Our customers set façade and shopfront panes on sites where no crane can stand.
They want an electric vacuum glass lifter that one person can walk into place.

1. Carry an upright 600 kg sheet 0.75 m ahead of the machine's front, and a 300 kg sheet 1.4 m ahead. It must not tip on level ground at 1.25 times either load.
2. Bring the middle of an upright 300 kg sheet to 3.4 m above the ground.
3. Handle sheets from 1.8 × 1.15 m, and grip longer ones over at least 2.1 m.
4. Pick up sheets standing in a rack, or (up to 300 kg) lying flat on 0.5 m trestles. Turn them any way round in their own plane, and to face a wall on either side.
5. Shift the sheet 80 mm sideways with the machine standing still. The slowest lifting speed at the glass must be under 15 mm/s.
6. Vacuum grip to EN 13155, with twice the rated load held at the lowest permitted vacuum (friction 0.5). No single vacuum fault may drop the sheet.
7. If power fails, keep hold, warn, and allow the load to be lowered.
8. Work outdoors on firm, uneven ground: 110 mm clearance, 5 km/h empty, at most 1.65 m wide when travelling.
9. Weigh no more than 1,750 kg, for our customers' trailers.
10. Run on 24 V, recharged within 12 hours from a 230 V, 16 A socket.
11. 150 machines a year, at a works cost below €25,000 each.

We are a mid-sized builder of site machinery. We cut, fold, weld, machine, paint and assemble. Our regular suppliers cover casting, forging, moulding, printing, extrusion, gear cutting, heat treatment, plating, hydraulics and electrics.

**Design reasoning**

## Two loads, one tipping edge

The front axle is the tipping edge. With the boom level, the cups stand 1.17 m ahead of it drawn in and 1.97 m ahead run out. The hood's nose is 0.32 m ahead of the axle, so the sheet clears the machine by 0.85 m and 1.65 m.

- Drawn in: 600 kg × 1.17 m = 702 kg·m.
- Run out: 300 kg × 1.97 m = 591 kg·m.

Ballast of about 470 kg, centred 1.32 m behind the axle, gives 620 kg·m. The rest of the machine, net of the boom and head in front, adds about 170. That makes 790 kg·m run out, so it tips at about 400 kg, 1.34 times the load. Six more plates would raise that to about 505 kg, but add 157 kg to a machine that is already too heavy.

## Layout

| Question | Chosen | Considered | Why it loses |
|---|---|---|---|
| Reach | Boom with one 800 mm extension | Fixed boom of full length | 600 kg × 1.97 m = 1,182 kg·m tips the machine |
| Balance | Ballast at the rear | Legs ahead of the wheels | They stand where the sheet must meet the wall |
| Tipping the sheet | Cylinder, rocker and curved link | Cylinder straight onto the crank | Its lever falls to nothing at both ends of a half turn |
| Sideways shift | Nose slides on two Ø50 rods | Sliding the machine on its axle | Moves the whole machine, not just head and sheet |
| Steering, stabilisers, frame length | By hand | Powered | More cylinders and valves for what one person can move by hand; the cost aim decides |

With 600 kg drawn in, the front axle carries about 2,120 kg. Two tyres rated 750 kg each would be overloaded, so there are twins on each side. The load presses on this axle, so it is also the driven one. The rear pair steers on a post. That leaves a narrow tail, so stabiliser arms put castors 1.01 m either side of the middle, 10 mm above level ground.

## What each axis needs and gets

Oil is at 160 bar. Loads include my estimate of the boom's and head's own weight.

| Axis | Needed | Given |
|---|---|---|
| Lift, boom lowest | 21.8 kN·m | 80 mm bore, 80.4 kN × 383 mm = 30.8 kN·m |
| Telescope, dry pads, 330 kg | 27 kN | 63/36 cylinder pulls 33.5 kN |
| Side shift, friction 0.1 | 8.5 kN | 40/25 cylinder, 12.2 kN |
| Tilt, head level | 4.7 kN·m | 5.3 kN·m |
| Tilt, folded back to −113° | 3.1 kN·m | 3.6 kN·m |
| Swing, axis lying flat | 2.6 kN·m | 560 N·m × 64/12, less losses: 2.8 kN·m |
| Rotation | Sheet gripped off centre | 650 N·m, enough for 600 kg held 110 mm off |
| Travel, 5 % rolling drag | 1.2 kN | 440 N·m / 0.228 m = 1.9 kN |

A 63 mm lift cylinder gives only 19 kN·m at the lowest angle. A 50/28 telescope cylinder pulls only 21.6 kN.

## The boom where it is weakest

Run out, the sliding pads are 390 mm apart. At 330 kg, where the bought load limiter cuts off, load and head put 12 kN·m on them. The telescope cylinder pulls 163 mm below the boom's axis and adds 4.4. The upper tail pad therefore takes 16.4 / 0.39 = 42 kN, or 6.1 MPa on its 80 × 92 mm face less the screw holes, about a quarter of what squeezes dry nylon by 1 %. The inner boom, 140 × 120 × 8 mm, sees about 110 MPa at the mouth, a third of S355's yield. Edge pressure on the pads, bending of the tubes' walls under them, and fatigue have still to be worked out.

## Holding glass

Each Ø400 cup seals at about Ø392. At the −70 kPa alarm it pulls 8.45 kN. Six cups at friction 0.5 hold 25.4 kN against a 5.9 kN sheet: 4.3 times. Two separate circuits have three cups each, with their own pump, check valve, tank and latching grip valve, which keeps its state without power. Either circuit alone holds 12.7 kN, 2.15 times the sheet, if nothing twists the cups. On building sites EN 13155 asks twice the load of each circuit; Ø300 cups would give 1.2 times, too little above about 360 kg.

The end cups slide out 380 mm a side in four steps. All cups can be bolted at three places along their arms.

## Pieces and how they are made

| Pieces | Material | Process | What it asks of the shape |
|---|---|---|---|
| Chassis, booms, head, frame | S355 | Laser or saw, weld, then bore | Flat plates and stock tube; bearing seats bored after welding |
| Ballast, 18 plates | S235 | Laser | 20 mm thick, about 26 kg each |
| Hood | DC01, 2 mm | Laser, fold, weld | Five panels with straight bends |
| Curved link | Wear steel, 450 HB | Laser, bore | Flat; its bow adds bending |
| Pivot pins | 42CrMo4 | Turn | One headed pattern |
| Swing gear, both pinions | 42CrMo4 | Hob | Room for the hob to run out |
| Ring gear | C45 | Hob | Plain ring |
| Tube liners, shoes, pinion shroud | PA12 | Powder printing | Wall can follow each lot of tube |
| Wear pads | PA6 | Saw, face | Plain blocks, shimmed or faced to fit |
| Cup backs, 900 a year | A356 | Gravity die casting | 2° draft, ribs |
| Cup pads | EPDM | Moulding | Clamped by a steel ring |

The cost aim decides the ballast too: cut plates need no pattern. The cup back repeats six times per machine, so it can carry a die.

The main bought parts are the transaxle, wheels, cylinders, power pack, valves, gear motors, slewing bearing, vacuum pumps and most of the electrics.

## Hoses across six moving joints

Oil lines leave a manifold bar behind the control boxes and bow past the boom pivot. Those for the side shift and the tilt run through a duct on each side of the boom into two cable chains. The head's lines cross the tilt pin in a free bow. Only a rotary union crosses the rotation axis, so the frame turns endlessly. Coiled hoses follow the end cups.

## Putting it together and looking after it

Weldments are bored, coated and bushed first. Axle, steering and wheels follow, then ballast, lift cylinder, tanks, batteries and boxes. The boom is joined on the floor, hoisted and pinned; the head is built onto it. Hoses, tiller and hood come last. Six screws free the hood. Three nipples grease the tracks of the boom's top and side tail pads.

## Check against the brief

| Need | Verdict |
|---|---|
| 1 Load and reach | Reach met: 600 kg at 0.85 m, 300 kg at 1.65 m. Calculated tipping at 790 / 1.97 = 401 kg run out, 1.34 times the load and the worse case: drawn in, 255 kg stays on the rear axle, so it tips at (702 + 255 × 1.58) / 1.17 = 944 kg; 1.25 times is still to be tested |
| 2 Height | Met: 3.74 m at 61° of boom, with the sheet still 0.11 m ahead of the hood |
| 3 Sheet size | Met: frame 1.70 × 1.11 m closed, 2.46 m long when open |
| 4 Pick-up and turning | Met in a rack: drawn in, the cups' middle comes down to 0.65 m, for a 1.15 m sheet on a 75 mm bed. Met for flat sheets up to about 2 m deep from the hood outward; endless rotation, ±90° swing |
| 5 Shift and creep | Met: 100 mm; at 0.3 l/min raising moves the cups at 7 mm/s with the boom level, up to 12 near the top |
| 6 Vacuum | Met by calculation with six cups, which hold 4.3 times. Not shown for one circuit: its three cups hold 3 × 8.45 kN × 0.5 = 12.7 kN, 2.15 times a 600 kg sheet, where building sites ask 2, but with the cups bolted as drawn their middle lies at least 118 mm off the sheet's, so a sheet on end twists them. That has to be worked out; each circuit alone is still to be tested |
| 7 Power failure | Met in function: cups stay latched, a backed-up sounder runs, and a pull knob lowers the boom; holding time and sinking speed to be tested |
| 8 Ground | Missed: the stabilisers can't be set to uneven ground, and clearance is met at 127 mm only with them taken off, since their castors hang 10 mm up. Neither axle can rock sideways, so grip and stability on uneven ground are to be tested. Width met at 1.48 m over the tyres, but only with the closed frame turned on end, 1.11 m across: lengthwise it is 1.70 m wide. 5 km/h has nothing in hand: 58 rpm on a 0.228 m radius, less the tyres' squash, so the gearing must go up a little. For rain, the valve box's open floor and both boxes' unrated joysticks, buttons and switches still need a protection rating and a test |
| 9 Mass | Missed: about 1,775 kg by my tally, 25 kg too much, and the castor legs will add to it. Little more ballast can go: with half a plate less a side, 26 kg, it would tip at (790 − 26 × 1.32) / 1.97 = 384 kg, 1.28 times the load, but only just reach 1,750 kg, with nothing left for the legs. With a whole plate less a side, 52 kg, it would tip at (790 − 52 × 1.32) / 1.97 = 366 kg, only 1.22 times the load. The rest must come out of the steelwork |
| 10 Supply | 24 V met. 12 h isn't shown: 150 Ah at 15 A is 10 h, about 11.5 h with charging losses, before the current tapers. Full charge to be tested; if it runs over, a stronger charger must go in |
| 11 Cost | Not costed. Hand-set axes, cut ballast and stock tube serve it, but only priced parts and hours can show it |

The stabiliser arms have no height setting, so they need firm, level ground. On uneven ground the machine could tip sideways, so each castor needs a screw leg at the end of its arm, which sets it to the ground and lifts it at least 110 mm clear for travel, at some cost and weight. The castor fills the room under the arm, so the leg must stand beyond the arm's tip. Its screw and guide, and the arm that carries them, have still to be worked out for the load on one castor; the model doesn't have these legs. With the tiller upright, the control boxes limit steering; it must be folded down for full lock.

Four steps hold up the machine's release:

1. Test each circuit alone at twice 600 kg, with the cup frame on a stand: on the boom, 1,200 kg would tip the machine.
2. Draw the castor legs and test sideways stability, loaded, on uneven ground.
3. Take the last 25 kg, and whatever the legs add, out of the steelwork to suit the trailers, then redo the tipping sum with the legs, and test it at 1.25 times both loads.
4. Work out the pads, the tubes' walls, the boom's fatigue and the twist on the cups, raise the gearing, settle the boxes' rain protection, run the other tests named in the table, and price the machine.

design.py (build123d, millimetres) builds the pieces and their assembly, and ends with product, the parts list, where each made piece names the folder of its shop programs. Its other words: bodies: what moves as one, the first standing still; joins: how the copies of a body hold; joints: a tree, each at 0 in the pose drawn; stops: copies that meet at the end of a range; loops: pins that close a linkage; couples: gears, screws, belts and cables; rolls: how it runs on the floor; cables: drawn only; order: each copy with the way it comes from, and how far; show: about six seconds of the product at work; along: threaded on before the wire is fixed; yearly: how many are made in a year; spec: the ratings, loads, sizes and flows of such a product; drives: what moves each axis; tools: tool points with their payload. Part 1 of 6:

FILE: design.py
"""Electric vacuum glass lifter: a 600 kg rough-terrain glazing robot."""
import math
from functools import cache

from build123d import *


LIFT, TILT = 61, 11
LIFT_RANGE, TILT_RANGE = (-24, 64), (-113, 67)
STROKE, SHIFT, STEER, FOLD = 800, 50, 80, 55

# ---- Fits
PIN_PLAY, CONE_GRIP, CONE_PLAY, CUP_GRIP, CAP_GRIP, WELD_GAP = 0.05, 0.02, 0.02, 0.04, 0.3, 0.3
CLEAR = {3: 3.4, 4: 4.5, 5: 5.5, 6: 6.6, 8: 9, 10: 11, 12: 13.5, 16: 17.5}
BUSH_OD = {30: 34, 35: 39, 40: 44, 50: 55}
G14, G14_PITCH = 13.16, 1.337  # pipe thread G1/4
PIN_HEAD_T, PIN_THREAD, PIN_THREAD_L, RETAINER_T = 6, 10, 22, 8
LARGE_WASHER = {6: (18, 1.6, 6.4), 8: (24, 2, 8.4)}  # ISO 7093: outside, thickness, bore
SPACER = (10, 5, 6.2)  # a screw that squeezes foam is tightened onto this

# ---- Chassis
BODY_HALF, PLATE, FLOOR_Z, NOSE_X = 317, 10, 130, -266
INSIDE, FLOOR_TOP = BODY_HALF - PLATE, FLOOR_Z + PLATE
FLOOR_FRONT, LEDGE_END, FRONT_T = 250, 1115, 6
LEDGE = (90, 50, 5, 8)  # tubes: width, height, wall, corner radius
COLUMN, COLUMN_X, COLUMN_LEAN, COLUMN_TOP = (180, 140, 10, 15), 1405, 15, 55
PIVOT = (1390, 1285)
PIVOT_BOSS_D, PIVOT_BOSS_L = 80, 152
DECK_Z, DECK_UNDER, TAIL_X, SPINE_T = 690, 487, 1685, 15
BALLAST_T, BALLAST_PLATES, BALLAST_BOLTS, BALLAST_WASHER = 20, 9, [(1340, 587), (1637, 587)], (56, 12)
STUB_D, STUB_Y, STUB_HOLE_L = 35, (45, 244), 64  # the ballast hangs on stubs that end short of the thinnest stack
BEAM_Z = 620  # a beam of the ledges' tube takes the column's moment to the side plates
AXLE_SEAT_Z, AXLE_SEAT_Y, AXLE_SEAT_T, AXLE_TUBE_D = 280, 252, 15, 80
AXLE_BOLTS = [(x, y) for x in (-50, 50) for y in (-25, 25)]
LIFT_FOOT, LUG_Y, LUG_T = (900, 230), 21, 20
HOSE_SLOT, TRIM_T = (168, 730, 140, 56, 12), 2  # in the bulkhead: y, z, length, height, corner radius

# ---- Hood: five folded panels from the bulkhead to the nose, each with its length and slope
HOOD_REAR, HOOD_T, HOOD_FLAT, HOOD_DEPTH, HOOD_SCREW_DEPTH = (1150, 780), 2, 253, 105, 88
HOOD_PANELS = [(590, 0), (282, 6), (263, 18), (246, 29), (188, 44)]
HOOD_SCREWS = {0: 99, 1: 36, 2: 232}  # panel: distance from its rear end
HOOD_SLOT = (330, 124)
HOOD_GAP, HOOD_HOLE, HOOD_PAD = 3, 13, (22, 4, 10)  # each skirt stands clear of its side plate on foam rings, and finds its own place round the screws' spacers
HOOD_SEATS, HOOD_SEAT_W, HOOD_SEAT_T = {0: 200, 2: 50}, 24, 3

# ---- Under the hood
BATTERY, BATTERY_X, STRAP_W, STRAP_T, STRAP_BOLT_Y = (172, 485, 240), (356, 548), 40, 3, 272
BATTERY_STOP, STOP_FOAM, FOAM_T, FOAM_SQUEEZE = (400, 25, 8), (380, 15, 9), 10, 3  # foam takes up the scatter of the cases, and keeps them off the welds
PACK_X, PACK_BOLT_X, FILLER_Y, FILLER_HOLE = 752, 72, 164, 84
SHELF_X, SHELF_Z, SHELF_T, SHELF_SCREWS, SHELF_SHIM_T = (690, 886), 420, 3, [(786, 450), (870, 450)], 2
PUMP_AT, PUMP_BOLTS = (785, 250), [(-75, 0), (75, 0)]
CHARGER_X, CHARGER_BOLTS, CLINCH_HOLE = 755, [(0, -108), (0, 108)], 6.4
LIMITER_AT, LIMITER_BOLTS = (765, -164), [(-62, 0), (62, 0)]
ISOLATOR_AT, DRIVER_AT, INLET_AT, EARTH_AT = (452, 590), (650, 590), (800, 615), (875, 615)  # in the far side plate
LOWERING_AT, LOWERING_THREAD, LOWERING_L = (1030, 540), 12, 45  # the emergency lowering knob, in the far side plate
DRIVER_BOLTS, WALL_HOLE, WALL_SCREWS, WALL_FLANGE_T = [(-62, 0), (62, 0)], 52, [(x, y) for x in (-27, 27) for y in (-27, 27)], 4
TANK_AT, TANK_D, TANK_WALL, TANK_L, TANK_FOOT_T, TANK_LID_T, TANK_BOLT_Y = (940, 190), 100, 3, 420, 6, 12, 68

# ---- Boxes beside the column
BOX_X, BOX_Z, BOX_Y, BOX_T, BOX_BACK_T, BOX_FLOOR_T = (1160, 1445), (785, 1090), (70, 263), 2.5, 6, 4
BOX_LIP = 40
BOX_BOLTS = [(1240, 812), (1330, 812), (1300, 1062), (1390, 1062)]
COVER_T, STRIP_W, STRIP_T, COVER_SCREW_Z = 2, 22, 6, (810, 940)
SEALED_SCREW_Z, RAIL_W, GASKET_T, COVER_LIP = (*COVER_SCREW_Z, 1068), 10, 7, 20  # the control box is shut all round
GROMMET_HOLE = {6: 16, 8: 16, 12: 25, 14: 25}  # for each size of line
FLOOR_WAYS = {  # x, y and size of each line through the control box's floor
    "brake": (1186, 115, 6), "key": (1206, 132, 6), "head": (1211, 178, 8), "minus": (1199, 220, 14), "power pack": (1246, 100, 12), "motor 1": (1286, 158, 12), "motor 2": (1250, 178, 12),
    "gauge 1": (1277, 110, 6), "gauge 2": (1340, 120, 6), "limiter": (1313, 141, 6), "pump 1": (1390, 152, 6), "pump 2": (1359, 162, 6), "valve 1": (1390, 194, 8), "valve 2": (1359, 215, 8),
    "release 1": (1329, 204, 6), "release 2": (1300, 225, 6), "plus": (1404, 230, 14), "valve box": (1421, 190, 12), "tiller": (1328, 238, 8)}
JOYSTICKS, JOYSTICK_Y, PANEL_HOLE = (1250, 1318, 1386), 200, 22.3
STOP_AT, KEY_AT, GRIP_AT, RELEASE_AT = (1205, 215), (1205, 140), (1300, 215), (1400, 215)
FRONT_BUTTON, LAMP_Y = (195, 1000), 125  # y and z in a box's front: a stop button on the left, the other hand's release button on the right
GAUGES_AT = [(1275, 140), (1340, 140)]
VALVE_AT, VALVE_BOLTS, VALVE_PITCH, VALVE_PORT_Y = (1302, 935), [(x, z) for x in (-105, 105) for z in (-22, 22)], 38, (135, 195)
CONTROLLER_AT, CONTROLLER_BOLTS = (1241, 957), [(x, z) for x in (-45, 45) for z in (-68, 68)]
CONTACTORS_AT, FUSE_AT, FOOT_BOLTS = [(1328, 870), (1390, 870)], (1241, 850), [(0, -36), (0, 36)]
FUSE_BOLTS = [(-48, 0), (48, 0)]
BOARD, BOARD_AT, BOARD_HOLES, STANDOFF_L = (120, 140, 1.6), (1359, 985), [(x, y) for x in (-50, 50) for y in (-65, 65)], 10
CELL_HOLES = [(-42.7, 20.4), (-29.2, 42.7), (-15.7, 20.4)]  # for the rivets of the 9 V cell's holder
BOARD_PLUGS = {"supply": (-37, -59), "circuit 1": (-18, -59), "circuit 2": (4, -59), "release 1": (26, -59), "release 2": (39, -59), "top button": (25, -38), "front button": (46, -38),
               "controller": (-35, 59), "limiter": (-17, 59), "buttons": (-1, 59), "valve box": (27, 59)}
MANIFOLD, MANIFOLD_Z, MANIFOLD_Y, MANIFOLD_BOLT_Y = (35, 46), 885, (-245, 235), 165
MANIFOLD_PORTS, THROTTLE_PORTS, PORT_DEPTH, FITTING_L = (-225, -185, -145, -105, 145), (185, 205), 15, 70  # the last line goes in at one y and out at the other
SEAT_D, NEEDLE_ROOM_D, NEEDLE_ROOM_L = 6, 10, 38
SPARE_PORTS, SPARE_DEPTH = [-125 + 60 * k for k in range(4)], 18

# ---- Wheels and steering
WHEEL_R, TYRE_W, RIM_R, BEAD_R, RIM_HALF, DISC_T, TREAD_BLOCKS = 228, 205, 146, 127, 80, 5, 44
PILOT_D, WHEEL_PCD, WHEEL_FLANGE_T = 89, 130, 12
FRONT_Y, TWIN_PITCH, REAR_Y, WHEELBASE = 428, 210, 165, 1580
TAPER = {"30207": (35, 72, 18.25, 17, 15), "30210": (50, 90, 21.75, 20, 17)}  # bore, outside, width, cone, cup
ROLLERS = {"30207": (8.7, 17, 13.856, 11.931, -117.359, 129.395), "30210": (9.4, 20, 15.996, 14.12, -127.99, 143.474)}  # data sheet: diameter, count, raceway, lean, apex, reach
AXLE_BLOCK, AXLE_BLOCK_L, AXLE_D = 70, 110, 45
HUB_Y, HUB_BEARING_Y, AXLE_END = (78, 205), (88, 186.25), 199  # the backs of the cones
AXLE_WASHER = (56, 4, 31)  # ISO 7089: it takes the nut's thrust out to the back of the cone
STEER_TUBE_D, STEER_TUBE_Z, STEER_BEARING_Z, POST_D, POST_TOP = 108, (478, 705), (488, 693.75), 60, 756
STOP_PEG_D, STOP_PEG_R, SECTOR_Z = 20, 76, 462
SOCKET, SOCKET_Z, SOCKET_TOP, SOCKET_BOLT_Z, TILLER_EAR_T, STEER_CAP_D = 50, 712, 765, 738, 8, 112
SOCKET_BORE, CAP_NECK = 40, (75, 12, 68)  # the cap's neck passes over the nut, and the upper seal runs on it: outside, length, bore
TILLER, TILLER_HINGE, TILLER_BEND, TILLER_LOW, TILLER_TAIL, TILLER_HIGH = (40, 40, 3, 5), (70, 800), 34, 145, 22, 465
TILLER_STOP_R, TILLER_STOP_D, TILLER_STOP_L, TILLER_BOSS_D, GLAND_THREAD = 45, 12, 65, 28, 16
SPIGOT, SPIGOT_L, SPIGOT_SCREWS, SPIGOT_THREAD_L = 32, 80, (15, 65), 12  # the head's spigot enters any tube to EN 10219, and two screws draw it against the front wall

# ---- Stabilisers
STAB_X, STAB_Y, STAB_Z, STAB_TUBE, STAB_L = 440, 374, 183, (60, 60, 8, 10), 680
STAB_BASE_T, STAB_EAR_T, STAB_LOCK_R, STAB_PEG_D, STAB_BOSS_D, CASTOR_OUT = 12, 12, 45, 14, 36, 636
STAB_BOLTS = [(x, z) for x in (-80, 80) for z in (-19, 19)]
DOUBLER = (260, 160, 15)  # a doubler inside each side plate, and a web between the two, take the stabilisers' moment
CASTOR_BOLTS, CASTOR_H, CASTOR_TRAIL, CASTOR_T, CASTOR_PAD_T = [(x, y) for x in (-40, 40) for y in (-30, 30)], 128, 38, 6, 15
LOCK_D, LOCK_L, PLUNGER_THREAD, PLUNGER_THREAD_L, PLUNGER_TRAVEL = 12, 95, 20, 33, 12

# ---- Boom, measured from the pivot: -x toward the head, z up when the boom is level
BOOM_Z, OUTER, INNER, MOUTH, BOOM_TAIL = 215, (154, 174, 8, 16), (120, 140, 8, 14), -1285, 80
COLLAR_T, COLLAR_L, INNER_X, CHEEK_T = 6, 120, (-2130, -790), 15
PAD, PAD_WEAR, PAD_SCREW_X, TAIL_PAD_X = (80, 92, 6.7), 1.7, 20, -835
SHIM_T = 2  # under each tail pad: chosen from 0.5 to 4, to leave 0.3 of play between the tubes as they come and as the pads wear
KEEPER, KEEPER_SCREW_X, KEEPER_PLAY = (COLLAR_L, 112, 6), 50, 0.4  # a steel frame round each mouth pad
NIPPLE_AT = (-140, 220)  # greases the track of each side's tail pad; a third nipple, on top, serves the pad that carries the load
LIFT_PIN, LIFT_BAR, TELE_PINS = (-455, -25), (-435, 360), ((-130, 52), (-2038, 52))
TELE_EYE_W, LIFT_EYE_W = 30, 40
DUCT, DUCT_X, DUCT_Z, DUCT_WINDOW, DUCT_BOLT_X = (90, 70, 4, 8), (-1260, -130), 170, (-1220, 68), -265
CHAIN_H, CHAIN_W, CHAIN_PITCH, CHAIN_START, HEEL_LINKS, RUN_LINKS = 38, 72, 45, -1170, 6, 10
NEAR_CHAIN, FAR_CHAIN = (-985, 95, (-1500, 396), (-2005, 297)), (-965, 130, (-1500, 512), (-2080, 512))  # bend's x and radius, crown, end
FAR_CHAIN_W = 58  # the far chain carries two hoses only, and lets the tilt cylinder shift past
CHAIN_SCREWS = [(CHAIN_PITCH / 2, -12), (CHAIN_PITCH / 2, 12)]

# ---- Side shift and nose
YOKE_BACK_T, YOKE_T, YOKE_HALF, GUIDE_X, GUIDE_Z, GUIDE_D, GUIDE_LAND, SLEEVE_D = 25, 20, 160, -2205, (88, 320), 50, 48, 70
SHIFT_Z, SHIFT_BARREL_D, SHIFT_SLOT, SHIFT_FLOAT = sum(GUIDE_Z) / 2, 52, 20.5, 2
NOSE_IN, NOSE_T, TILT_PIN, ROCKER_PIN, TRUNNION = 65, 15, (-2722, 157), (-2510, 160), (-2235, 460)
NOSE_OUT, SLEEVE_L = NOSE_IN + NOSE_T, 2 * (YOKE_HALF - YOKE_T - SHIFT)
TRUNNION_D, TRUNNION_L, TRUNNION_SEAT, TRUNNION_FLANGE, TRUNNION_PCD, HOSE_CLAMP_AT = 35, 14, 40, 76, 58, (-2340, 235)
ROCKER_L, ROCKER_Y, LINK_L, LINK_T, LINK_DEPTH, LINK_BOW, CRANK = 310, 31, 355, 25, 60, 85, (-60, 100)

# ---- Head, measured from the tilt pin: -x toward the cups
KNUCKLE_Y, KNUCKLE_T, WEB_X, TONGUE_Z, TONGUE_HALF, SWING_X = 40, 15, -110, 55, 55, -261
FORK_Z, FORK_T, FORK_HALF, FORK_BASE_T, HUB_D, FORK_WINDOW = 32.5, 20, 72, 20, 330, (22, 26)  # the vacuum lines' hole: from the base, across
SWING_MODULE, SWING_TEETH, SWING_PINION_TEETH, SWING_SHIFT, SWING_FACE = 4, 64, 12, 0.4, 50  # the pinion takes the profile shift that the gear gives up
SWING_HUB, SWING_DOWEL, SWING_DOWEL_PCD = (140, 64), (16, 100), 100
SWING_MOTOR_ANGLE, SWING_CASE, SWING_PILOT, SWING_MOTOR_PCD = 43, (125, 66), 80, 110
JOURNAL_D, NECK_D, DRIVE_END_D, DRIVE_END_Z, SWING_KEY = 30, 40, 50, (54, 130), (70, 14, 9, 5.5)  # of the swing pinion; its key to DIN 6885: length, width, height, depth
SHROUD_R, SHROUD_T, SHROUD_GAP, SHROUD_LIP, SHROUD_SCREWS, INSERT = 36, 4, 2.5, 18, [(46, -12), (46, 12)], (7, 12)
LIMIT_D, LIMIT_Y, LIMIT_GAP = 12, 70, 2  # the lower fork cheek's edge reaches a switch at each end of the swing
RING_MODULE, RING_TEETH, RING_PINION_TEETH, RING_T, BACKLASH = 3, 88, 18, 20, 0.2
PINION_HUB, PINION_BORE, PINION_KEY = (46, 14), 25, (8, 15.5)  # of the rotation pinion; the width and top of its key to DIN 6885
ROTATION_MOTOR_ANGLE, MOTOR_PCD, MOTOR_PILOT, WORM_AT = 270, 85, 60, (50, 43)
GUARD_T, GUARD_H, GUARD_GAP, PINION_GUARD_R, PINION_GUARD_ARC, GUARD_FLOOR_X = 2, 45, 41, 56, 183, 39
SLEW, SLEW_PCD, SLEW_SCREWS, SPACER_T, REGISTER_T, RELIEF = (115, 240, 28), (139, 217), 12, 4, 3, (190, 2)
FILTER_AT, FILTER_BOLTS, HEAD_CLAMP_AT = (-197, -36), [(-34, 0), (34, 0)], (-141, -104)
UNION_D, UNION_BOLTS = 42, [(19, 19), (-19, -19)]

# ---- Cup frame: x along it, y along the arms, z toward the boom
FRAME_X, FRAME_TUBE, SLIDE_TUBE, ARM_SLEEVE = -543, (60, 60, 4, 7), (45, 45, 4, 7), (70, 70, 4, 8)
MAIN_Y, ROW_X, CUP_Y, ARM_END, TIES_X, CENTRE_PLATE, CENTRE_T = 170, 650, 355, 510, (170, 470), 400, 12
SLIDE_L, SLIDE_STEP, SLIDE_STEPS, LOCK_X, LOCK_HOLE, CUP_STEP = 610, 95, 4, 545, 13.5, 65
LINER_L, LINER_PLAY, SLIDE_PLAY, LINER_R, SEAM_GAP, SHOE_DOWEL = 130, 0.2, 0.3, 6, 14, (8, 50)
CUP_D, CUP_BACK_D, CUP_SEAT_Z, CUP_BACK_T, CUP_ARM_Z, CUP_PIVOT_Z, CUP_PORT_Y, CUP_PORT_Z = 400, 320, 20, 10, 97, 54, 72, 40
CUP_RING_Z, CUP_WALL_Y, CUP_WALL_T, CUP_SPOT_Y, CUP_SPOT_D, CUSHION_T, SADDLE_L, SADDLE_T = 9, 35, 10, 43.5, 20, 3, 156, 4
CUP_DECK_D, CUP_RIM_T, CUP_SCREW_PCD, CUP_FLANGE_T, CUP_CLAMP = 284, 7, 256, 3, (224, 278, 4)  # the ring that clamps the pad: bore, outside, thickness

SIDES = (-1, 1)
X, Y, Z = Vector(1, 0, 0), Vector(0, 1, 0), Vector(0, 0, 1)
UP, DOWN = (Align.CENTER, Align.CENTER, Align.MIN), (Align.CENTER, Align.CENTER, Align.MAX)
CUT = Mode.SUBTRACT


# ======== Geometry worked out from the sizes
def sin(degrees):
    return math.sin(math.radians(degrees))


def cos(degrees):
    return math.cos(math.radians(degrees))


def tan(degrees):
    return math.tan(math.radians(degrees))


def polar(r, angle, about=(0, 0)):
    return about[0] + r * cos(angle), about[1] + r * sin(angle)


def circle_of(d, count, start=0):
    return [polar(d / 2, start + 360 * k / count) for k in range(count)]


def moved(points, by):
    return [(x + by[0], y + by[1]) for x, y in points]


def heading(a, b):
    return math.degrees(math.atan2(b[1] - a[1], b[0] - a[0]))


def pitched(point, angle, about=(0, 0)):
    """A point (x, z) of a link that is raised by angle about its pin."""
    return polar(math.hypot(*point), heading((0, 0), point) - angle, about)


def column_x(z, offset):
    """The x at height z of a plane that leans with the column, offset behind its axis."""
    return COLUMN_X + (z - PIVOT[1]) * tan(COLUMN_LEAN) + offset / cos(COLUMN_LEAN)


def hood_point(panel, along=0, depth=0):
    """A point (x, z) of a hood panel, along from its rear end and depth under its top."""
    point = HOOD_REAR
    for length, slope in HOOD_PANELS[:panel]:
        point = polar(length, 180 + slope, point)
    slope = HOOD_PANELS[panel][1]
    return polar(depth, slope - 90, polar(along, 180 + slope, point))


def hood_mitre(seam):
    return (HOOD_PANELS[seam][1] - HOOD_PANELS[seam - 1][1]) / 2 if 0 < seam < len(HOOD_PANELS) else 0


def link_pins(tilt):
    """Both pins of the curved link, in the boom's coordinates."""
    crank = pitched(CRANK, tilt, TILT_PIN)
    span = math.dist(crank, ROCKER_PIN)
    opening = math.degrees(math.acos((LINK_L ** 2 + span ** 2 - ROCKER_L ** 2) / (2 * LINK_L * span)))
    return crank, polar(LINK_L, heading(crank, ROCKER_PIN) + opening, crank)


def lift_length(lift):
    return math.dist(LIFT_FOOT, pitched(LIFT_PIN, lift, PIVOT))


def tilt_length(tilt):
    return math.dist(TRUNNION, link_pins(tilt)[1])


def chain_pins(bend_x, radius, crown, end):
    """The pins of a cable chain: along its duct, round the bend and forward to the yoke."""
    low = DUCT_Z + DUCT[1] / 2 + CHAIN_H / 2
    top = (bend_x, low + 2 * radius)
    path = Wire([Edge.make_line((CHAIN_START, low), (bend_x, low)), Edge.make_three_point_arc((bend_x, low), (bend_x + radius, low + radius), top),
                 Edge.make_three_point_arc(top, crown, end)])
    pins = [(CHAIN_START, low)]
    for k in range(1, int(path.length / CHAIN_PITCH) + 1):
        pins.append(polar(CHAIN_PITCH, heading(pins[-1], tuple(path.position_at(k * CHAIN_PITCH, position_mode=PositionMode.LENGTH))), pins[-1]))
    return pins


COLUMN_FRONT, COLUMN_BACK, SPINE_HALF = -COLUMN[0] / 2, COLUMN[0] / 2, COLUMN[1] / 2
COLUMN_L = (PIVOT[1] - FLOOR_TOP) / cos(COLUMN_LEAN)
HOOD_HALF = BODY_HALF + HOOD_GAP + HOOD_T
HOOD_CHAMFER = HOOD_HALF - HOOD_FLAT
HOOD_SEAT_DEPTH = HOOD_CHAMFER + 7
HOOD_HOLES = [hood_point(panel, along, HOOD_SCREW_DEPTH) for panel, along in HOOD_SCREWS.items()]
BOX_WALL = BOX_Y[0] + BOX_BACK_T
STRIPS_X = (BOX_X[0] + BOX_T + STRIP_W / 2, BOX_X[1] - BOX_T - STRIP_W / 2)
COVER_SCREWS, SEALED_SCREWS = ([(x, z) for x in STRIPS_X for z in rows] for rows in (COVER_SCREW_Z, SEALED_SCREW_Z))
WHEEL_BOLTS, MOTOR_SCREWS, SWING_DOWELS = circle_of(WHEEL_PCD, 4), circle_of(MOTOR_PCD, 4, 45), circle_of(SWING_DOWEL_PCD, 4, 45)
STAB_PEGS = [(-(STAB_TUBE[0] + STAB_PEG_D) / 2, -36), (50, (STAB_TUBE[0] + STAB_PEG_D) / 2)]
BOOM_HALF, CHEEK_OUT = OUTER[0] / 2, OUTER[0] / 2 + CHEEK_T
DUCT_Y, YOKE_FRONT, MOUTH_PAD_X = CHEEK_OUT + DUCT[0] / 2, INNER_X[0] - YOKE_BACK_T, MOUTH + COLLAR_L / 2
YOKE_Z = (GUIDE_Z[0] - GUIDE_LAND, GUIDE_Z[1] + GUIDE_LAND)
NEAR_PINS, FAR_PINS = chain_pins(*NEAR_CHAIN), chain_pins(*FAR_CHAIN)
CRANK_PIN, LINK_PIN = link_pins(TILT)
SWING_CENTRES = SWING_MODULE * (SWING_TEETH + SWING_PINION_TEETH) / 2
SWING_MOTOR, SWING_MOTOR_SCREWS = polar(SWING_CENTRES, SWING_MOTOR_ANGLE, (SWING_X, 0)), circle_of(SWING_MOTOR_PCD, 8, 5)
SWING_TIP_D, SWING_PINION_TIP_D = SWING_MODULE * (SWING_TEETH + 2 - 2 * SWING_SHIFT), SWING_MODULE * (SWING_PINION_TEETH + 2 + 2 * SWING_SHIFT)
ROTATION_MOTOR = polar(RING_MODULE * (RING_TEETH + RING_PINION_TEETH) / 2, ROTATION_MOTOR_ANGLE)
TONGUE_TOP, LIMITS = TONGUE_Z + KNUCKLE_T, [(SWING_X + FORK_HALF, s * LIMIT_Y) for s in SIDES]
RING_Z = FRAME_TUBE[1] / 2 + CENTRE_T
SLEW_Z = RING_Z + RING_T + SPACER_T
BASE_Z = SLEW_Z + SLEW[2] - REGISTER_T
FORK_X = FRAME_X + BASE_Z + FORK_BASE_T
TUBE_HALF = FRAME_TUBE[0] / 2
MAIN_END, SHOE_L = ROW_X - TUBE_HALF - ARM_SLEEVE[2], SLIDE_L - LINER_L - SLIDE_STEPS * SLIDE_STEP
CUP_SCREWS = circle_of(CUP_SCREW_PCD, 8, 22.5)  # the port lies inside their ring
CUP_HOLES = [CUP_Y + (k - 1.5) * CUP_STEP for k in range(4)]


# ======== Sketch helpers
def outline(*corners):
    """A face through corners (x, y); a third number rounds that corner."""
    points, edges, ends = [Vector(c[0], c[1]) for c in corners], [], []
    for k, (corner, p) in enumerate(zip(corners, points)):
        a, b = (points[k - 1] - p).normalized(), (points[(k + 1) % len(points)] - p).normalized()
        r, half = corner[2] if len(corner) > 2 else 0, a.get_angle(b) / 2
        ends.append((p + a * (r / tan(half)), p + (a + b).normalized() * (r / sin(half) - r), p + b * (r / tan(half))) if r else (p, None, p))
    for k, (first, middle, last) in enumerate(ends):
        if middle:
            edges.append(Edge.make_three_point_arc(first, middle, last))
        if (ends[(k + 1) % len(ends)][0] - last).length > 1e-4:
            edges.append(Edge.make_line(last, ends[(k + 1) % len(ends)][0]))
    face = Face(Wire(edges))
    return face if face.normal_at().Z > 0 else -face


def belt(*rounds):
    """The face inside a belt laid anticlockwise round circles (x, y, r); a negative r is a hollow."""
    pairs = list(zip(rounds, rounds[1:] + rounds[:1]))
    sides = [heading(a, b) - 90 - math.degrees(math.asin((b[2] - a[2]) / math.dist(a[:2], b[:2]))) for a, b in pairs]
    edges = []
    for k, (a, b) in enumerate(pairs):
        sweep = (sides[k] - sides[k - 1]) % 360 - 360 * (a[2] < 0)
        if a[2]:
            edges.append(Edge.make_three_point_arc(*(polar(a[2], sides[k - 1] + sweep * f, a) for f in (0, 0.5, 1))))
        edges.append(Edge.make_line(polar(a[2], sides[k], a), polar(b[2], sides[k], b)))
    return Face(Wire(edges))


def folded(t, r, *line):
    """The section of a sheet t thick that lies to the left of line, bent with inside radius r."""
    ways, outer, inner = [heading(a, b) for a, b in zip(line, line[1:])], [], []
    for point, before, after in zip(line, ways[:1] + ways, ways + ways[-1:]):
        turn = (after - before + 180) % 360 - 180
        radii = (r + t, r) if turn > 0 else (r, r + t) if turn else (0, 0)
        outer.append((*point, radii[0]))
        inner.append((*polar(t / cos(turn / 2), before + turn / 2 + 90, point), radii[1]))
    return outline(*outer, *inner[::-1])


def holes(d, points):
    with Locations(*points):
        Circle(d / 2, mode=CUT)


def hollow_section(w, h, wall, r):
    RectangleRounded(w, h, r)
    if r > wall:
        RectangleRounded(w - 2 * wall, h - 2 * wall, r - wall, mode=CUT)
    else:
        Rectangle(w - 2 * wall, h - 2 * wall, mode=CUT)


def drill(d, points, way, depth):
    """Holes that start at points and run along way."""
    with Locations(*[aim(p, way) for p in points]):
        Cylinder(d / 2, depth, align=UP, mode=CUT)


def blind_hole(d, point, way, depth):
    """A hole that ends in the drill's point; a pipe thread's is that of its tap drill."""
    r = (d - G14_PITCH * (d == G14)) / 2
    drill(d, [point], way, depth)
    with Locations(aim(Vector(point) + way * depth, way)):
        Cone(r, 0, 0.6 * r, align=UP, mode=CUT)


def countersink(d, points, z, under=0):
    """Seats for ISO 10642 heads, in the face at z that looks up; under: how far the heads lie below it."""
    with Locations(*[(*p, z) for p in points]):
        Cone(d / 2, 1.12 * d + under, 0.62 * d + under, align=DOWN, mode=CUT)


def lathe(*profile):
    """Revolves corners (r, z) about z."""
    with BuildSketch(Plane.XZ, mode=Mode.PRIVATE) as half:
        add(outline(*profile))
    revolve(half.sketch, Axis.Z)


def rod(d, start, way, length, mode=Mode.ADD):
    with Locations(aim(start, way)):
        Cylinder(d / 2, length, align=UP, mode=mode)


def block(x, y, z, r=0, mode=Mode.ADD):
    """A box over the spans x, y and z, with upright edges rounded by r."""
    corners = [(x[0], y[0], r), (x[1], y[0], r), (x[1], y[1], r), (x[0], y[1], r)]
    extrude(outline(*corners).moved(Pos(0, 0, z[0])), z[1] - z[0], dir=Z, mode=mode)


def hexagon(flats, z, height):
    """A chamfered hexagon from z up."""
    edge = 0.062 * flats
    with BuildPart(mode=Mode.PRIVATE) as head:
        lathe((0, z), (flats / 2, z), (flats * 0.6, z + 1.6 * edge), (flats * 0.6, z + height - 1.6 * edge), (flats / 2, z + height), (0, z + height))
        with BuildSketch(Plane.XY.offset(z)):
            RegularPolygon(flats / 2, 6, major_radius=False)
        extrude(amount=height, mode=Mode.INTERSECT)
    add(head.part)


def teeth(module, count, shift=0):
    """Involute teeth, 20 degrees, with one tooth on +x."""
    pitch = module * count / 2
    base, root, tip = pitch * cos(20), pitch + (shift - 1.25) * module, pitch + (shift + 1) * module
    involute = lambda r: math.degrees(math.sqrt((r / base) ** 2 - 1) - math.acos(base / r))
    half = lambda r: 90 / count + math.degrees((shift * module * tan(20) - BACKLASH / 2) / pitch) + involute(pitch) - involute(max(r, base))
    low, edges = max(root, base), []
    for middle in (360 * k / count for k in range(count)):
        left, right = ([polar(r, middle + s * half(r)) for r in (root, low, (low + tip) / 2, tip)] for s in SIDES)
        edges += [Edge.make_three_point_arc(*left[1:]), Edge.make_three_point_arc(left[3], polar(tip, middle), right[3]), Edge.make_three_point_arc(*right[:0:-1]),
                  Edge.make_three_point_arc(right[0], polar(root, middle + 180 / count), polar(root, middle + 360 / count - half(root)))]
        if low > root:
            edges += [Edge.make_line(*left[:2]), Edge.make_line(*right[:2])]
    return Face(Wire(edges))


def aim(point, way, x=None):
    """A place at point with its z along way."""
    way = Vector(way).normalized()
    return Plane(point, x or (X - way * way.X if abs(way.X) < 0.9 else Y), way).location


# ======== Families of made pieces
def round_bar(d, length, bore=0):
    with BuildPart() as bar:
        with BuildSketch():
            Circle(d / 2)
            if bore:
                Circle(bore / 2, mode=CUT)
        extrude(amount=length)
    return bar.part


def boss(d, length, bore):
    """A turned sleeve with a lead-in at both mouths."""
    with BuildPart() as sleeve:
        Cylinder(d / 2, length, align=UP)
        Hole(bore / 2)
        chamfer(sleeve.edges().filter_by(GeomType.CIRCLE), 1)
    return sleeve.part


def pin(d, length):
    """A headed pivot pin: the head bears on z = 0, and the tip is tapped for its retainer."""
    r = (d - PIN_PLAY) / 2
    with BuildPart() as body:
        lathe((0, -length), (r - 1, -length), (r, -length + 1), (r, 0), (d / 2 + 6, 0), (d / 2 + 6, PIN_HEAD_T - 1), (d / 2 + 5, PIN_HEAD_T), (0, PIN_HEAD_T))
        drill(PIN_THREAD, [(0, 0, -length)], Z, PIN_THREAD_L)
    return body.part


def retainer(d):
    with BuildPart() as disc:
        with BuildSketch():
            Circle(d / 2)
            holes(CLEAR[PIN_THREAD], [(0, 0)])
        extrude(amount=RETAINER_T)
        countersink(PIN_THREAD, [(0, 0)], RETAINER_T)
    return disc.part


def flat(length, width, t, r=0):
    with BuildPart() as plate:
        with BuildSketch():
            RectangleRounded(length, width, r) if r else Rectangle(length, width)
        extrude(amount=t)
    return plate.part


# ======== Chassis (upright plates are sketched in x and z of the machine)
def make_side_plate():
    under, front = HOOD_SEAT_DEPTH, len(HOOD_PANELS) - 1
    top, ledge = HOOD_REAR[1] - under, FLOOR_TOP + LEDGE[1]
    with BuildPart() as plate:
        with BuildSketch():
            add(outline((NOSE_X, FLOOR_Z), (LEDGE_END, FLOOR_Z), (LEDGE_END, ledge, 6), (column_x(ledge, COLUMN_FRONT), ledge), (column_x(top, COLUMN_FRONT), top),
                        *[hood_point(k, under * tan(hood_mitre(k)), under) for k in range(1, front + 1)], (NOSE_X, hood_point(front, HOOD_PANELS[front][0], under)[1])))
            with Locations((0, (FLOOR_Z + WHEEL_R) / 2 - 10)):
                SlotCenterToCenter(WHEEL_R - FLOOR_Z + 20, AXLE_TUBE_D + 4, rotation=90, mode=CUT)  # the axle goes in from below
            holes(6, HOOD_HOLES)
            holes(CLEAR[8], SHELF_SCREWS)
            holes(CLEAR[12], moved(STAB_BOLTS, (STAB_X, STAB_Z)))
        extrude(amount=PLATE)
    return plate.part


def make_inlet_side_plate():
    with BuildPart() as plate:
        add(make_side_plate())
        with BuildSketch():
            for middle in (ISOLATOR_AT, INLET_AT):
                with Locations(middle):
                    Circle(WALL_HOLE / 2)
            with Locations(EARTH_AT, *moved(DRIVER_BOLTS, DRIVER_AT), *moved(WALL_SCREWS, ISOLATOR_AT), *moved(WALL_SCREWS, INLET_AT)):
                Circle(5 / 2)
            with Locations(LOWERING_AT):
                Circle(LOWERING_THREAD / 2)
        extrude(amount=PLATE, mode=CUT)
    return plate.part


def make_floor():
    heel, half = column_x(FLOOR_TOP, COLUMN_BACK) + 14, SPINE_HALF + 14
    with BuildPart() as plate:
        with BuildSketch():
            add(outline((FLOOR_FRONT, -INSIDE), (LEDGE_END, -INSIDE), (LEDGE_END, -half, 20), (heel, -half, 10), (heel, half, 10), (LEDGE_END, half, 20), (LEDGE_END, INSIDE), (FLOOR_FRONT, INSIDE)))
            holes(8, [(x, s * STRAP_BOLT_Y) for x in BATTERY_X for s in SIDES] + [(TANK_AT[0], s * TANK_AT[1] + t * TANK_BOLT_Y) for s in SIDES for t in SIDES])
            holes(10, [(PACK_X + s * PACK_BOLT_X, 0) for s in SIDES])
        extrude(amount=PLATE)
    return plate.part


def end_wall(height, shoulder):
    """The outline of a wall across the body, under the hood's chamfers."""
    return outline((-INSIDE, 0), (INSIDE, 0), (INSIDE, height - shoulder), (HOOD_FLAT - 2 * HOOD_GAP, height, 5), (2 * HOOD_GAP - HOOD_FLAT, height, 5), (-INSIDE, height - shoulder))


def make_bulkhead():
    y, z, *opening = HOSE_SLOT
    with BuildPart() as plate:
        with BuildSketch():
            add(end_wall((HOOD_REAR[1] - 5 - FLOOR_TOP) / cos(COLUMN_LEAN), 62))
            with Locations(*[(s * y, (z - FLOOR_TOP) / cos(COLUMN_LEAN)) for s in SIDES]):
                RectangleRounded(*opening, mode=CUT)
        extrude(amount=PLATE)
    return plate.part


def make_front_plate():
    with BuildPart() as plate:
        with BuildSketch():
            add(end_wall(334, 84))
        extrude(amount=FRONT_T)
    return plate.part


def make_axle_seat():
    with BuildPart() as plate:
        with BuildSketch():
            Rectangle(150, 2 * (INSIDE - AXLE_SEAT_Y))
            holes(CLEAR[12], AXLE_BOLTS)
        extrude(amount=AXLE_SEAT_T)
    return plate.part


def make_axle_gusset():
    with BuildPart() as plate:
        with BuildSketch():
            add(outline((12, 0), (105, 0), (105, 15), (15, 170), (0, 170), (0, 12)))
        extrude(amount=PLATE)
    return plate.part


def make_stabiliser_doubler():
    length, height, t = DOUBLER
    with BuildPart() as plate:
        with BuildSketch():
            front, rear, top = STAB_X - length / 2, STAB_X + length / 2, FLOOR_TOP + height
            add(outline((front, FLOOR_TOP), (rear, FLOOR_TOP), (rear, top, 30), (front, top, 30)))
            holes(12, moved(STAB_BOLTS, (STAB_X, STAB_Z)))
        extrude(amount=t)
    return plate.part


def make_cross_web():
    """It stands between the batteries, and is the stop of both."""
    return flat(2 * (INSIDE - DOUBLER[2]), DOUBLER[1], BATTERY_STOP[2])


def make_lift_lug():
    (x, z), wall, top = LIFT_FOOT, COLUMN_FRONT - PLATE, LIFT_FOOT[1] + 150
    with BuildPart() as plate:
        with BuildSketch():
            add(belt((x - 55, FLOOR_TOP, 0), (column_x(FLOOR_TOP, wall), FLOOR_TOP, 0), (column_x(top, wall), top, 0), (column_x(top, wall - 25), top, 0), (x + 70, z + 72, -40), (x, z, 42)))
            holes(40, [LIFT_FOOT])
        extrude(amount=LUG_T)
    return plate.part


def in_column(point):
    """A point (x, z) of the machine in the column's own x and z."""
    return pitched((point[0] - COLUMN_X, point[1] - PIVOT[1]), -COLUMN_LEAN)


def make_column():
    with BuildPart() as tube:
        with BuildSketch(Plane.XY.offset(COLUMN_TOP)):
            hollow_section(*COLUMN)
        extrude(amount=-COLUMN_TOP - COLUMN_L - COLUMN[0])
        split(bisect_by=Plane((0, 0, -COLUMN_L), z_dir=(-sin(COLUMN_LEAN), 0, cos(COLUMN_LEAN))))
        with BuildSketch(Plane.XZ):
            with Locations(in_column(PIVOT)):
                Circle((PIVOT_BOSS_D + WELD_GAP) / 2)
            with Locations(*map(in_column, BOX_BOLTS)):
                Circle(8 / 2)
        extrude(amount=SPINE_HALF, both=True, mode=CUT)
    return tube.part


def make_column_cap():
    return flat(COLUMN[0] - COLUMN[2], COLUMN[1] - COLUMN[2], 5, COLUMN[2])


def make_pivot_boss():
    return boss(PIVOT_BOSS_D, PIVOT_BOSS_L, BUSH_OD[40])


def ledge_tube(length):
    with BuildPart() as tube:
        with BuildSketch():
            hollow_section(*LEDGE)
        extrude(amount=length)
    return tube.part


def make_ledge():
    return ledge_tube(INSIDE - SPINE_HALF)


def make_cross_beam():
    return ledge_tube(2 * INSIDE)


def make_spine_side():
    low, high = DECK_UNDER + PLATE, DECK_Z - PLATE
    with BuildPart() as plate:
        with BuildSketch():
            add(outline((column_x(low, COLUMN_BACK), low), (TAIL_X - PLATE, low), (TAIL_X - PLATE, high), (column_x(high, COLUMN_BACK), high)))
            holes(STUB_D + WELD_GAP, BALLAST_BOLTS)
        extrude(amount=SPINE_T)
    return plate.part


def spine_flange(top, pegs):
    front = column_x(top, COLUMN_BACK)
    with BuildPart() as plate:
        with BuildSketch():
            add(outline((front, -SPINE_HALF), (TAIL_X - PLATE, -SPINE_HALF), (TAIL_X - PLATE, SPINE_HALF), (front, SPINE_HALF)))
            holes(STEER_TUBE_D + WELD_GAP, [(WHEELBASE, 0)])
            if pegs:
                holes(STOP_PEG_D + WELD_GAP, pegs)
        extrude(amount=PLATE)
    return plate.part


def make_spine_top():
    return spine_flange(DECK_Z, [])


def make_spine_bottom():
    return spine_flange(DECK_UNDER + PLATE, [(WHEELBASE - STOP_PEG_R, 0)])


def make_spine_end():
    return flat(2 * SPINE_HALF, DECK_Z - DECK_UNDER, PLATE, 3)


def housing(d, span, seats, bearing):
    """The corners (r, z) of a tube with a seat for a taper bearing's cup in each end; seats: the backs of the cones."""
    _, cup, width, *_ = TAPER[bearing]
    r, low, high = (cup - CUP_GRIP) / 2, seats[0] + width, seats[1] - width
    return [(d / 2, span[1] - 1), (d / 2 - 1, span[1]), (r + 1, span[1]), (r, span[1] - 1), (r, high), (cup / 2 - 4, high), (cup / 2 - 4, low), (r, low), (r, span[0] + 1), (r + 1, span[0]), (d / 2 - 1, span[0]), (d / 2, span[0] + 1)]


def make_steering_tube():
    with BuildPart() as tube:
        lathe(*housing(STEER_TUBE_D, STEER_TUBE_Z, STEER_BEARING_Z, "30210"))
    return tube.part


def make_stop_peg():
    return round_bar(STOP_PEG_D, DECK_UNDER + PLATE - SECTOR_Z)


def make_ballast_stub():
    r, length = STUB_D / 2, STUB_Y[1] - STUB_Y[0]
    with BuildPart() as stub:
        lathe((0, 0), (r, 0), (r, length - 2), (r - 2, length), (0, length))
        drill(16, [(0, 0, length)], -Z, STUB_HOLE_L)
    return stub.part


def make_ballast_plate():
    ledge, front = FLOOR_TOP + LEDGE[1], COLUMN_FRONT + 1
    with BuildPart() as plate:
        with BuildSketch():
            add(outline((column_x(ledge, front), ledge, 4), (column_x(ledge, COLUMN_BACK + 4), ledge, 4), (column_x(DECK_UNDER, COLUMN_BACK - 4), DECK_UNDER, 70),
                        (TAIL_X, DECK_UNDER, 6), (TAIL_X, DECK_Z, 6), (column_x(DECK_Z, front), DECK_Z, 4)))
            holes(STUB_D + 1.5, BALLAST_BOLTS)
        extrude(amount=BALLAST_T)
    return plate.part


def make_ballast_washer():
    """It spans the plates' hole under the bolt's full preload."""
    return round_bar(*BALLAST_WASHER, CLEAR[16])


# ======== Hood
def hood_panel(k):
    length, gap = HOOD_PANELS[k][0], 0.1
    with BuildPart() as panel:
        with BuildSketch(Plane.YZ):
            add(folded(HOOD_T, HOOD_T, (HOOD_HALF, -HOOD_DEPTH), (HOOD_HALF, -HOOD_CHAMFER), (HOOD_FLAT, 0), (-HOOD_FLAT, 0), (-HOOD_HALF, -HOOD_CHAMFER), (-HOOD_HALF, -HOOD_DEPTH)))
        extrude(amount=-length)
        if hood_mitre(k):
            split(bisect_by=Plane((-gap, 0, 0), z_dir=(-1, 0, tan(hood_mitre(k)))))
        if hood_mitre(k + 1):
            split(bisect_by=Plane((gap - length, 0, 0), z_dir=(1, 0, tan(hood_mitre(k + 1)))))
        if k in HOOD_SCREWS:
            drill(HOOD_HOLE, [(-HOOD_SCREWS[k], -HOOD_HALF, -HOOD_SCREW_DEPTH)], Y, 2 * HOOD_HALF)
        if k == 0:  # the lift cylinder's slot
            block((-HOOD_SLOT[0], HOOD_SLOT[0]), (-HOOD_SLOT[1] / 2, HOOD_SLOT[1] / 2), (-HOOD_T, 0), 40, CUT)
    return panel.part


def make_hood_deck():
    return hood_panel(0)


def make_hood_crown():
    return hood_panel(1)


def make_hood_shoulder():
    return hood_panel(2)


def make_hood_slope():
    return hood_panel(3)


def make_hood_nose():
    return hood_panel(4)


def make_hood_seat():
    """A gusset in the hood's shoulder, which rests on the side plate's edge."""
    corner, skirt = HOOD_CHAMFER + HOOD_T * tan(45 / 2), HOOD_HALF - HOOD_T
    inner = skirt - HOOD_SEAT_W
    with BuildPart() as plate:
        with BuildSketch():
            add(outline((inner, -HOOD_SEAT_DEPTH), (skirt, -HOOD_SEAT_DEPTH), (skirt, -corner, HOOD_T), (inner, HOOD_SEAT_W - corner)))
        extrude(amount=HOOD_SEAT_T)
    return plate.part


# ======== Under the hood
STRAP_UNDER, STRAP_INSIDE = BATTERY[2] + FOAM_T - FOAM_SQUEEZE, BATTERY[1] / 2 + FOAM_T - FOAM_SQUEEZE


def make_battery_strap():
    side, top, toe = STRAP_INSIDE + STRAP_T, STRAP_UNDER + STRAP_T, STRAP_BOLT_Y + 14
    with BuildPart() as strap:
        with BuildSketch(Plane.YZ):
            add(folded(STRAP_T, STRAP_T, (toe, STRAP_T), (side, STRAP_T), (side, top), (-side, top), (-side, STRAP_T), (-toe, STRAP_T)))
        extrude(amount=STRAP_W / 2, both=True)
        drill(CLEAR[8], [(0, s * STRAP_BOLT_Y, 0) for s in SIDES], Z, STRAP_T)
    return strap.part


def make_strap_foam():
    """It lines the top of the strap and the upper part of each leg."""
    side, top, end = STRAP_INSIDE - FOAM_T, STRAP_UNDER - FOAM_T, STRAP_UNDER - 70
    with BuildPart() as strip:
        with BuildSketch(Plane.YZ):
            add(outline((STRAP_INSIDE, end), (STRAP_INSIDE, STRAP_UNDER, STRAP_T), (-STRAP_INSIDE, STRAP_UNDER, STRAP_T), (-STRAP_INSIDE, end), (-side, end), (-side, top), (side, top), (side, end)))
        extrude(amount=STRAP_W / 2, both=True)
    return strip.part


def make_battery_stop():
    return flat(*BATTERY_STOP)


SHELF_NUTS = [*moved(CHARGER_BOLTS, (CHARGER_X, 0)), *moved(LIMITER_BOLTS, LIMITER_AT), *[p for s in SIDES for p in moved(PUMP_BOLTS, (PUMP_AT[0], s * PUMP_AT[1]))]]


def make_shelf():
    rise, half = SHELF_SCREWS[0][1] - SHELF_Z + 24, INSIDE - SHELF_SHIM_T
    with BuildPart() as shelf:
        with BuildSketch(Plane.YZ.offset(SHELF_X[0])):
            add(folded(SHELF_T, SHELF_T, (-half, rise), (-half, 0), (half, 0), (half, rise)))
        extrude(amount=SHELF_X[1] - SHELF_X[0])
        block((820, SHELF_X[1] + 50), (-70, 70), (0, SHELF_T), 20, CUT)  # room for the lift cylinder
        drill(FILLER_HOLE, [(PACK_X, FILLER_Y, 0)], Z, SHELF_T)  # the oil tank is filled and dipped through this
        drill(CLEAR[8], [(x, -INSIDE, z - SHELF_Z) for x, z in SHELF_SCREWS], Y, 2 * INSIDE)
        drill(CLINCH_HOLE, [(*p, 0) for p in SHELF_NUTS], Z, SHELF_T)
    return shelf.part


def make_shelf_shim():
    """It is chosen to fill the gap between the shelf and the welded side plate."""
    with BuildPart() as shim:
        with BuildSketch():
            add(belt(*[(*point, 15) for point in SHELF_SCREWS]))
            holes(CLEAR[8], SHELF_SCREWS)
        extrude(amount=SHELF_SHIM_T)
    return shim.part


def make_tank_shell():
    return round_bar(TANK_D, TANK_L, TANK_D - 2 * TANK_WALL)


def make_tank_foot():
    with BuildPart() as plate:
        with BuildSketch():
            SlotOverall(2 * TANK_BOLT_Y + 32, TANK_D + 6, rotation=90)
            holes(CLEAR[8], [(0, s * TANK_BOLT_Y) for s in SIDES])
        extrude(amount=TANK_FOOT_T)
    return plate.part


def make_tank_lid():
    with BuildPart() as plate:
        with BuildSketch():
            Circle(TANK_D / 2)
            holes(G14, [(0, 0)])
        extrude(amount=TANK_LID_T)
    return plate.part


# ======== Boxes beside the column
def box_back(threads):
    with BuildPart() as plate:
        with BuildSketch():
            add(outline((BOX_X[0], BOX_Z[0]), (BOX_X[1], BOX_Z[0]), (BOX_X[1], BOX_Z[1], 2 * BOX_T), (BOX_X[0], BOX_Z[1], 2 * BOX_T)))
            holes(CLEAR[8], BOX_BOLTS)
            for d, points in threads:
                holes(d, points)
        extrude(amount=BOX_BACK_T)
    return plate.part


def make_valve_box_back():
    return box_back([(6, moved(VALVE_BOLTS, VALVE_AT))])


GEAR_FEET = moved(CONTROLLER_BOLTS, CONTROLLER_AT) + [p for at in CONTACTORS_AT for p in moved(FOOT_BOLTS, at)] + moved(FUSE_BOLTS, FUSE_AT)


def make_control_box_back():
    return box_back([(5, GEAR_FEET), (3, moved(BOARD_HOLES, BOARD_AT))])

def box_shell(side, devices):
    """Front, top and rear lip of a box; devices: the holes in its top."""
    with BuildPart() as shell:
        with BuildSketch(Plane.XZ.offset(-side * BOX_WALL)):
            add(folded(BOX_T, BOX_T, (BOX_X[1], BOX_Z[1] - BOX_LIP), (BOX_X[1], BOX_Z[1]), (BOX_X[0], BOX_Z[1]), (BOX_X[0], BOX_Z[0])))
        extrude(amount=-side * (BOX_Y[1] - BOX_WALL))
        for d, points in devices:
            drill(d, [(x, side * y, BOX_Z[1]) for x, y in points], -Z, BOX_T)
        drill(PANEL_HOLE, [(BOX_X[0], side * FRONT_BUTTON[0], FRONT_BUTTON[1])], X, BOX_T)
    return shell.part


def make_box_rear():
    with BuildPart() as wall:
        with BuildSketch():
            add(outline((BOX_WALL, BOX_Z[0]), (BOX_Y[1], BOX_Z[0]), (BOX_Y[1], BOX_Z[1] - BOX_LIP), (BOX_WALL, BOX_Z[1] - BOX_LIP)))
            holes(CLEAR[8], [(MANIFOLD_BOLT_Y, MANIFOLD_Z)])
        extrude(amount=BOX_T)
    return wall.part


def make_valve_box_shell():
    return box_shell(-1, [(PANEL_HOLE, [(x, y) for x in JOYSTICKS for y in (LAMP_Y, JOYSTICK_Y)])])


def make_control_box_shell():
    return box_shell(1, [(PANEL_HOLE, [STOP_AT, KEY_AT, GRIP_AT, RELEASE_AT]), (13.5, GAUGES_AT)])


BOX_INSIDE = (BOX_X[1] - BOX_X[0] - 2 * BOX_T, BOX_Y[1] - BOX_WALL, BOX_Z[1] - BOX_Z[0] - BOX_FLOOR_T - 2 * BOX_T)
BOX_WINDOW = (BOX_INSIDE[0] - 30, BOX_INSIDE[1] - 44, 15)


def make_box_floor():
    with BuildPart() as plate:
        with BuildSketch():
            Rectangle(*BOX_INSIDE[:2])
            RectangleRounded(*BOX_WINDOW, mode=CUT)  # hoses and cables leave downward
        extrude(amount=BOX_FLOOR_T)
    return plate.part


def make_grommet_floor():
    """The control box's floor, in x and y of the machine."""
    with BuildPart() as plate:
        with BuildSketch():
            with Locations((sum(BOX_X) / 2, (BOX_WALL + BOX_Y[1]) / 2)):
                Rectangle(*BOX_INSIDE[:2])
            for x, y, d in FLOOR_WAYS.values():
                holes(GROMMET_HOLE[d], [(x, y)])
        extrude(amount=BOX_FLOOR_T)
    return plate.part


def rim_corners(side, rail, low_r, top_r):
    """A rectangle inside the control box's walls, less side and rail, with its corners' radii."""
    front, rear, low, top = BOX_X[0] + BOX_T + side, BOX_X[1] - BOX_T - side, BOX_Z[0] + BOX_FLOOR_T + rail, BOX_Z[1] - BOX_T - rail
    return [(front, low, low_r), (rear, low, low_r), (rear, top, top_r), (front, top, top_r)]


RIM_OUTSIDE, RIM_OPENING = rim_corners(0, 0, 0, BOX_T), rim_corners(STRIP_W, RAIL_W, 5, 5)


def box_rim(t, hole):
    """The ring round the control box's opening."""
    with BuildPart() as ring:
        with BuildSketch():
            add(outline(*RIM_OUTSIDE))
            add(outline(*RIM_OPENING), mode=CUT)
            holes(hole, SEALED_SCREWS)
        extrude(amount=t)
    return ring.part


def make_cover_frame():
    return box_rim(STRIP_T, 6)


def make_cover_gasket():
    """Closed-cell EPDM, which the cover squeezes to the length of the spacers in its holes."""
    return box_rim(GASKET_T, SPACER[0])


def make_sealed_cover():
    """Its lips stiffen it between the screws, and the upper one sheds the rain."""
    face, low, top = BOX_Y[1] + SPACER[1] + BOX_T, BOX_Z[0] - 2 * BOX_T, BOX_Z[1] + 2 * BOX_T
    with BuildPart() as cover:
        with BuildSketch(Plane.YZ.offset(BOX_X[0])):
            add(folded(BOX_T, BOX_T, (face - COVER_LIP, low), (face, low), (face, top), (face - COVER_LIP, top)))
        extrude(amount=BOX_X[1] - BOX_X[0])
        drill(CLEAR[6], [(x, face, z) for x, z in SEALED_SCREWS], -Y, BOX_T)
    return cover.part


def make_box_strip():
    low = BOX_Z[0] + BOX_FLOOR_T
    with BuildPart() as strip:
        with BuildSketch():
            with Locations((0, low + BOX_INSIDE[2] / 2)):
                Rectangle(STRIP_W, BOX_INSIDE[2])
            holes(6, [(0, z) for z in COVER_SCREW_Z])
        extrude(amount=STRIP_T)
    return strip.part


def make_box_cover():
    with BuildPart() as cover:
        with BuildSketch():
            with Locations((sum(BOX_X) / 2, sum(BOX_Z) / 2)):
                RectangleRounded(BOX_X[1] - BOX_X[0], BOX_Z[1] - BOX_Z[0], 2 * BOX_T)
            holes(CLEAR[6], COVER_SCREWS)
        extrude(amount=COVER_T)
    return cover.part


THROTTLE_BORES = [(SEAT_D, MANIFOLD[1] / 2 - 1), (G14, PORT_DEPTH)]
NEEDLE_BORES = [(SEAT_D, MANIFOLD_Y[1] - THROTTLE_PORTS[0] + 4), (NEEDLE_ROOM_D, NEEDLE_ROOM_L), (G14, PORT_DEPTH)]


def make_manifold():
    w, h = MANIFOLD
    with BuildPart() as bar:
        block((-w / 2, w / 2), MANIFOLD_Y, (-h / 2, h / 2))
        drill(G14, [(0, y, -h / 2) for y in MANIFOLD_PORTS], Z, h)
        for s, y in zip(SIDES, THROTTLE_PORTS):  # the needle valve's seat lies between them
            for d, depth in THROTTLE_BORES:
                blind_hole(d, (0, y, s * h / 2), Z * -s, depth)
        for d, depth in NEEDLE_BORES:
            blind_hole(d, (0, MANIFOLD_Y[1], 0), -Y, depth)
        for y in SPARE_PORTS:
            blind_hole(G14, (w / 2, y, 0), -X, SPARE_DEPTH)
        drill(CLEAR[8], [(-w / 2, s * MANIFOLD_BOLT_Y, 0) for s in SIDES], X, w)
    return bar.part
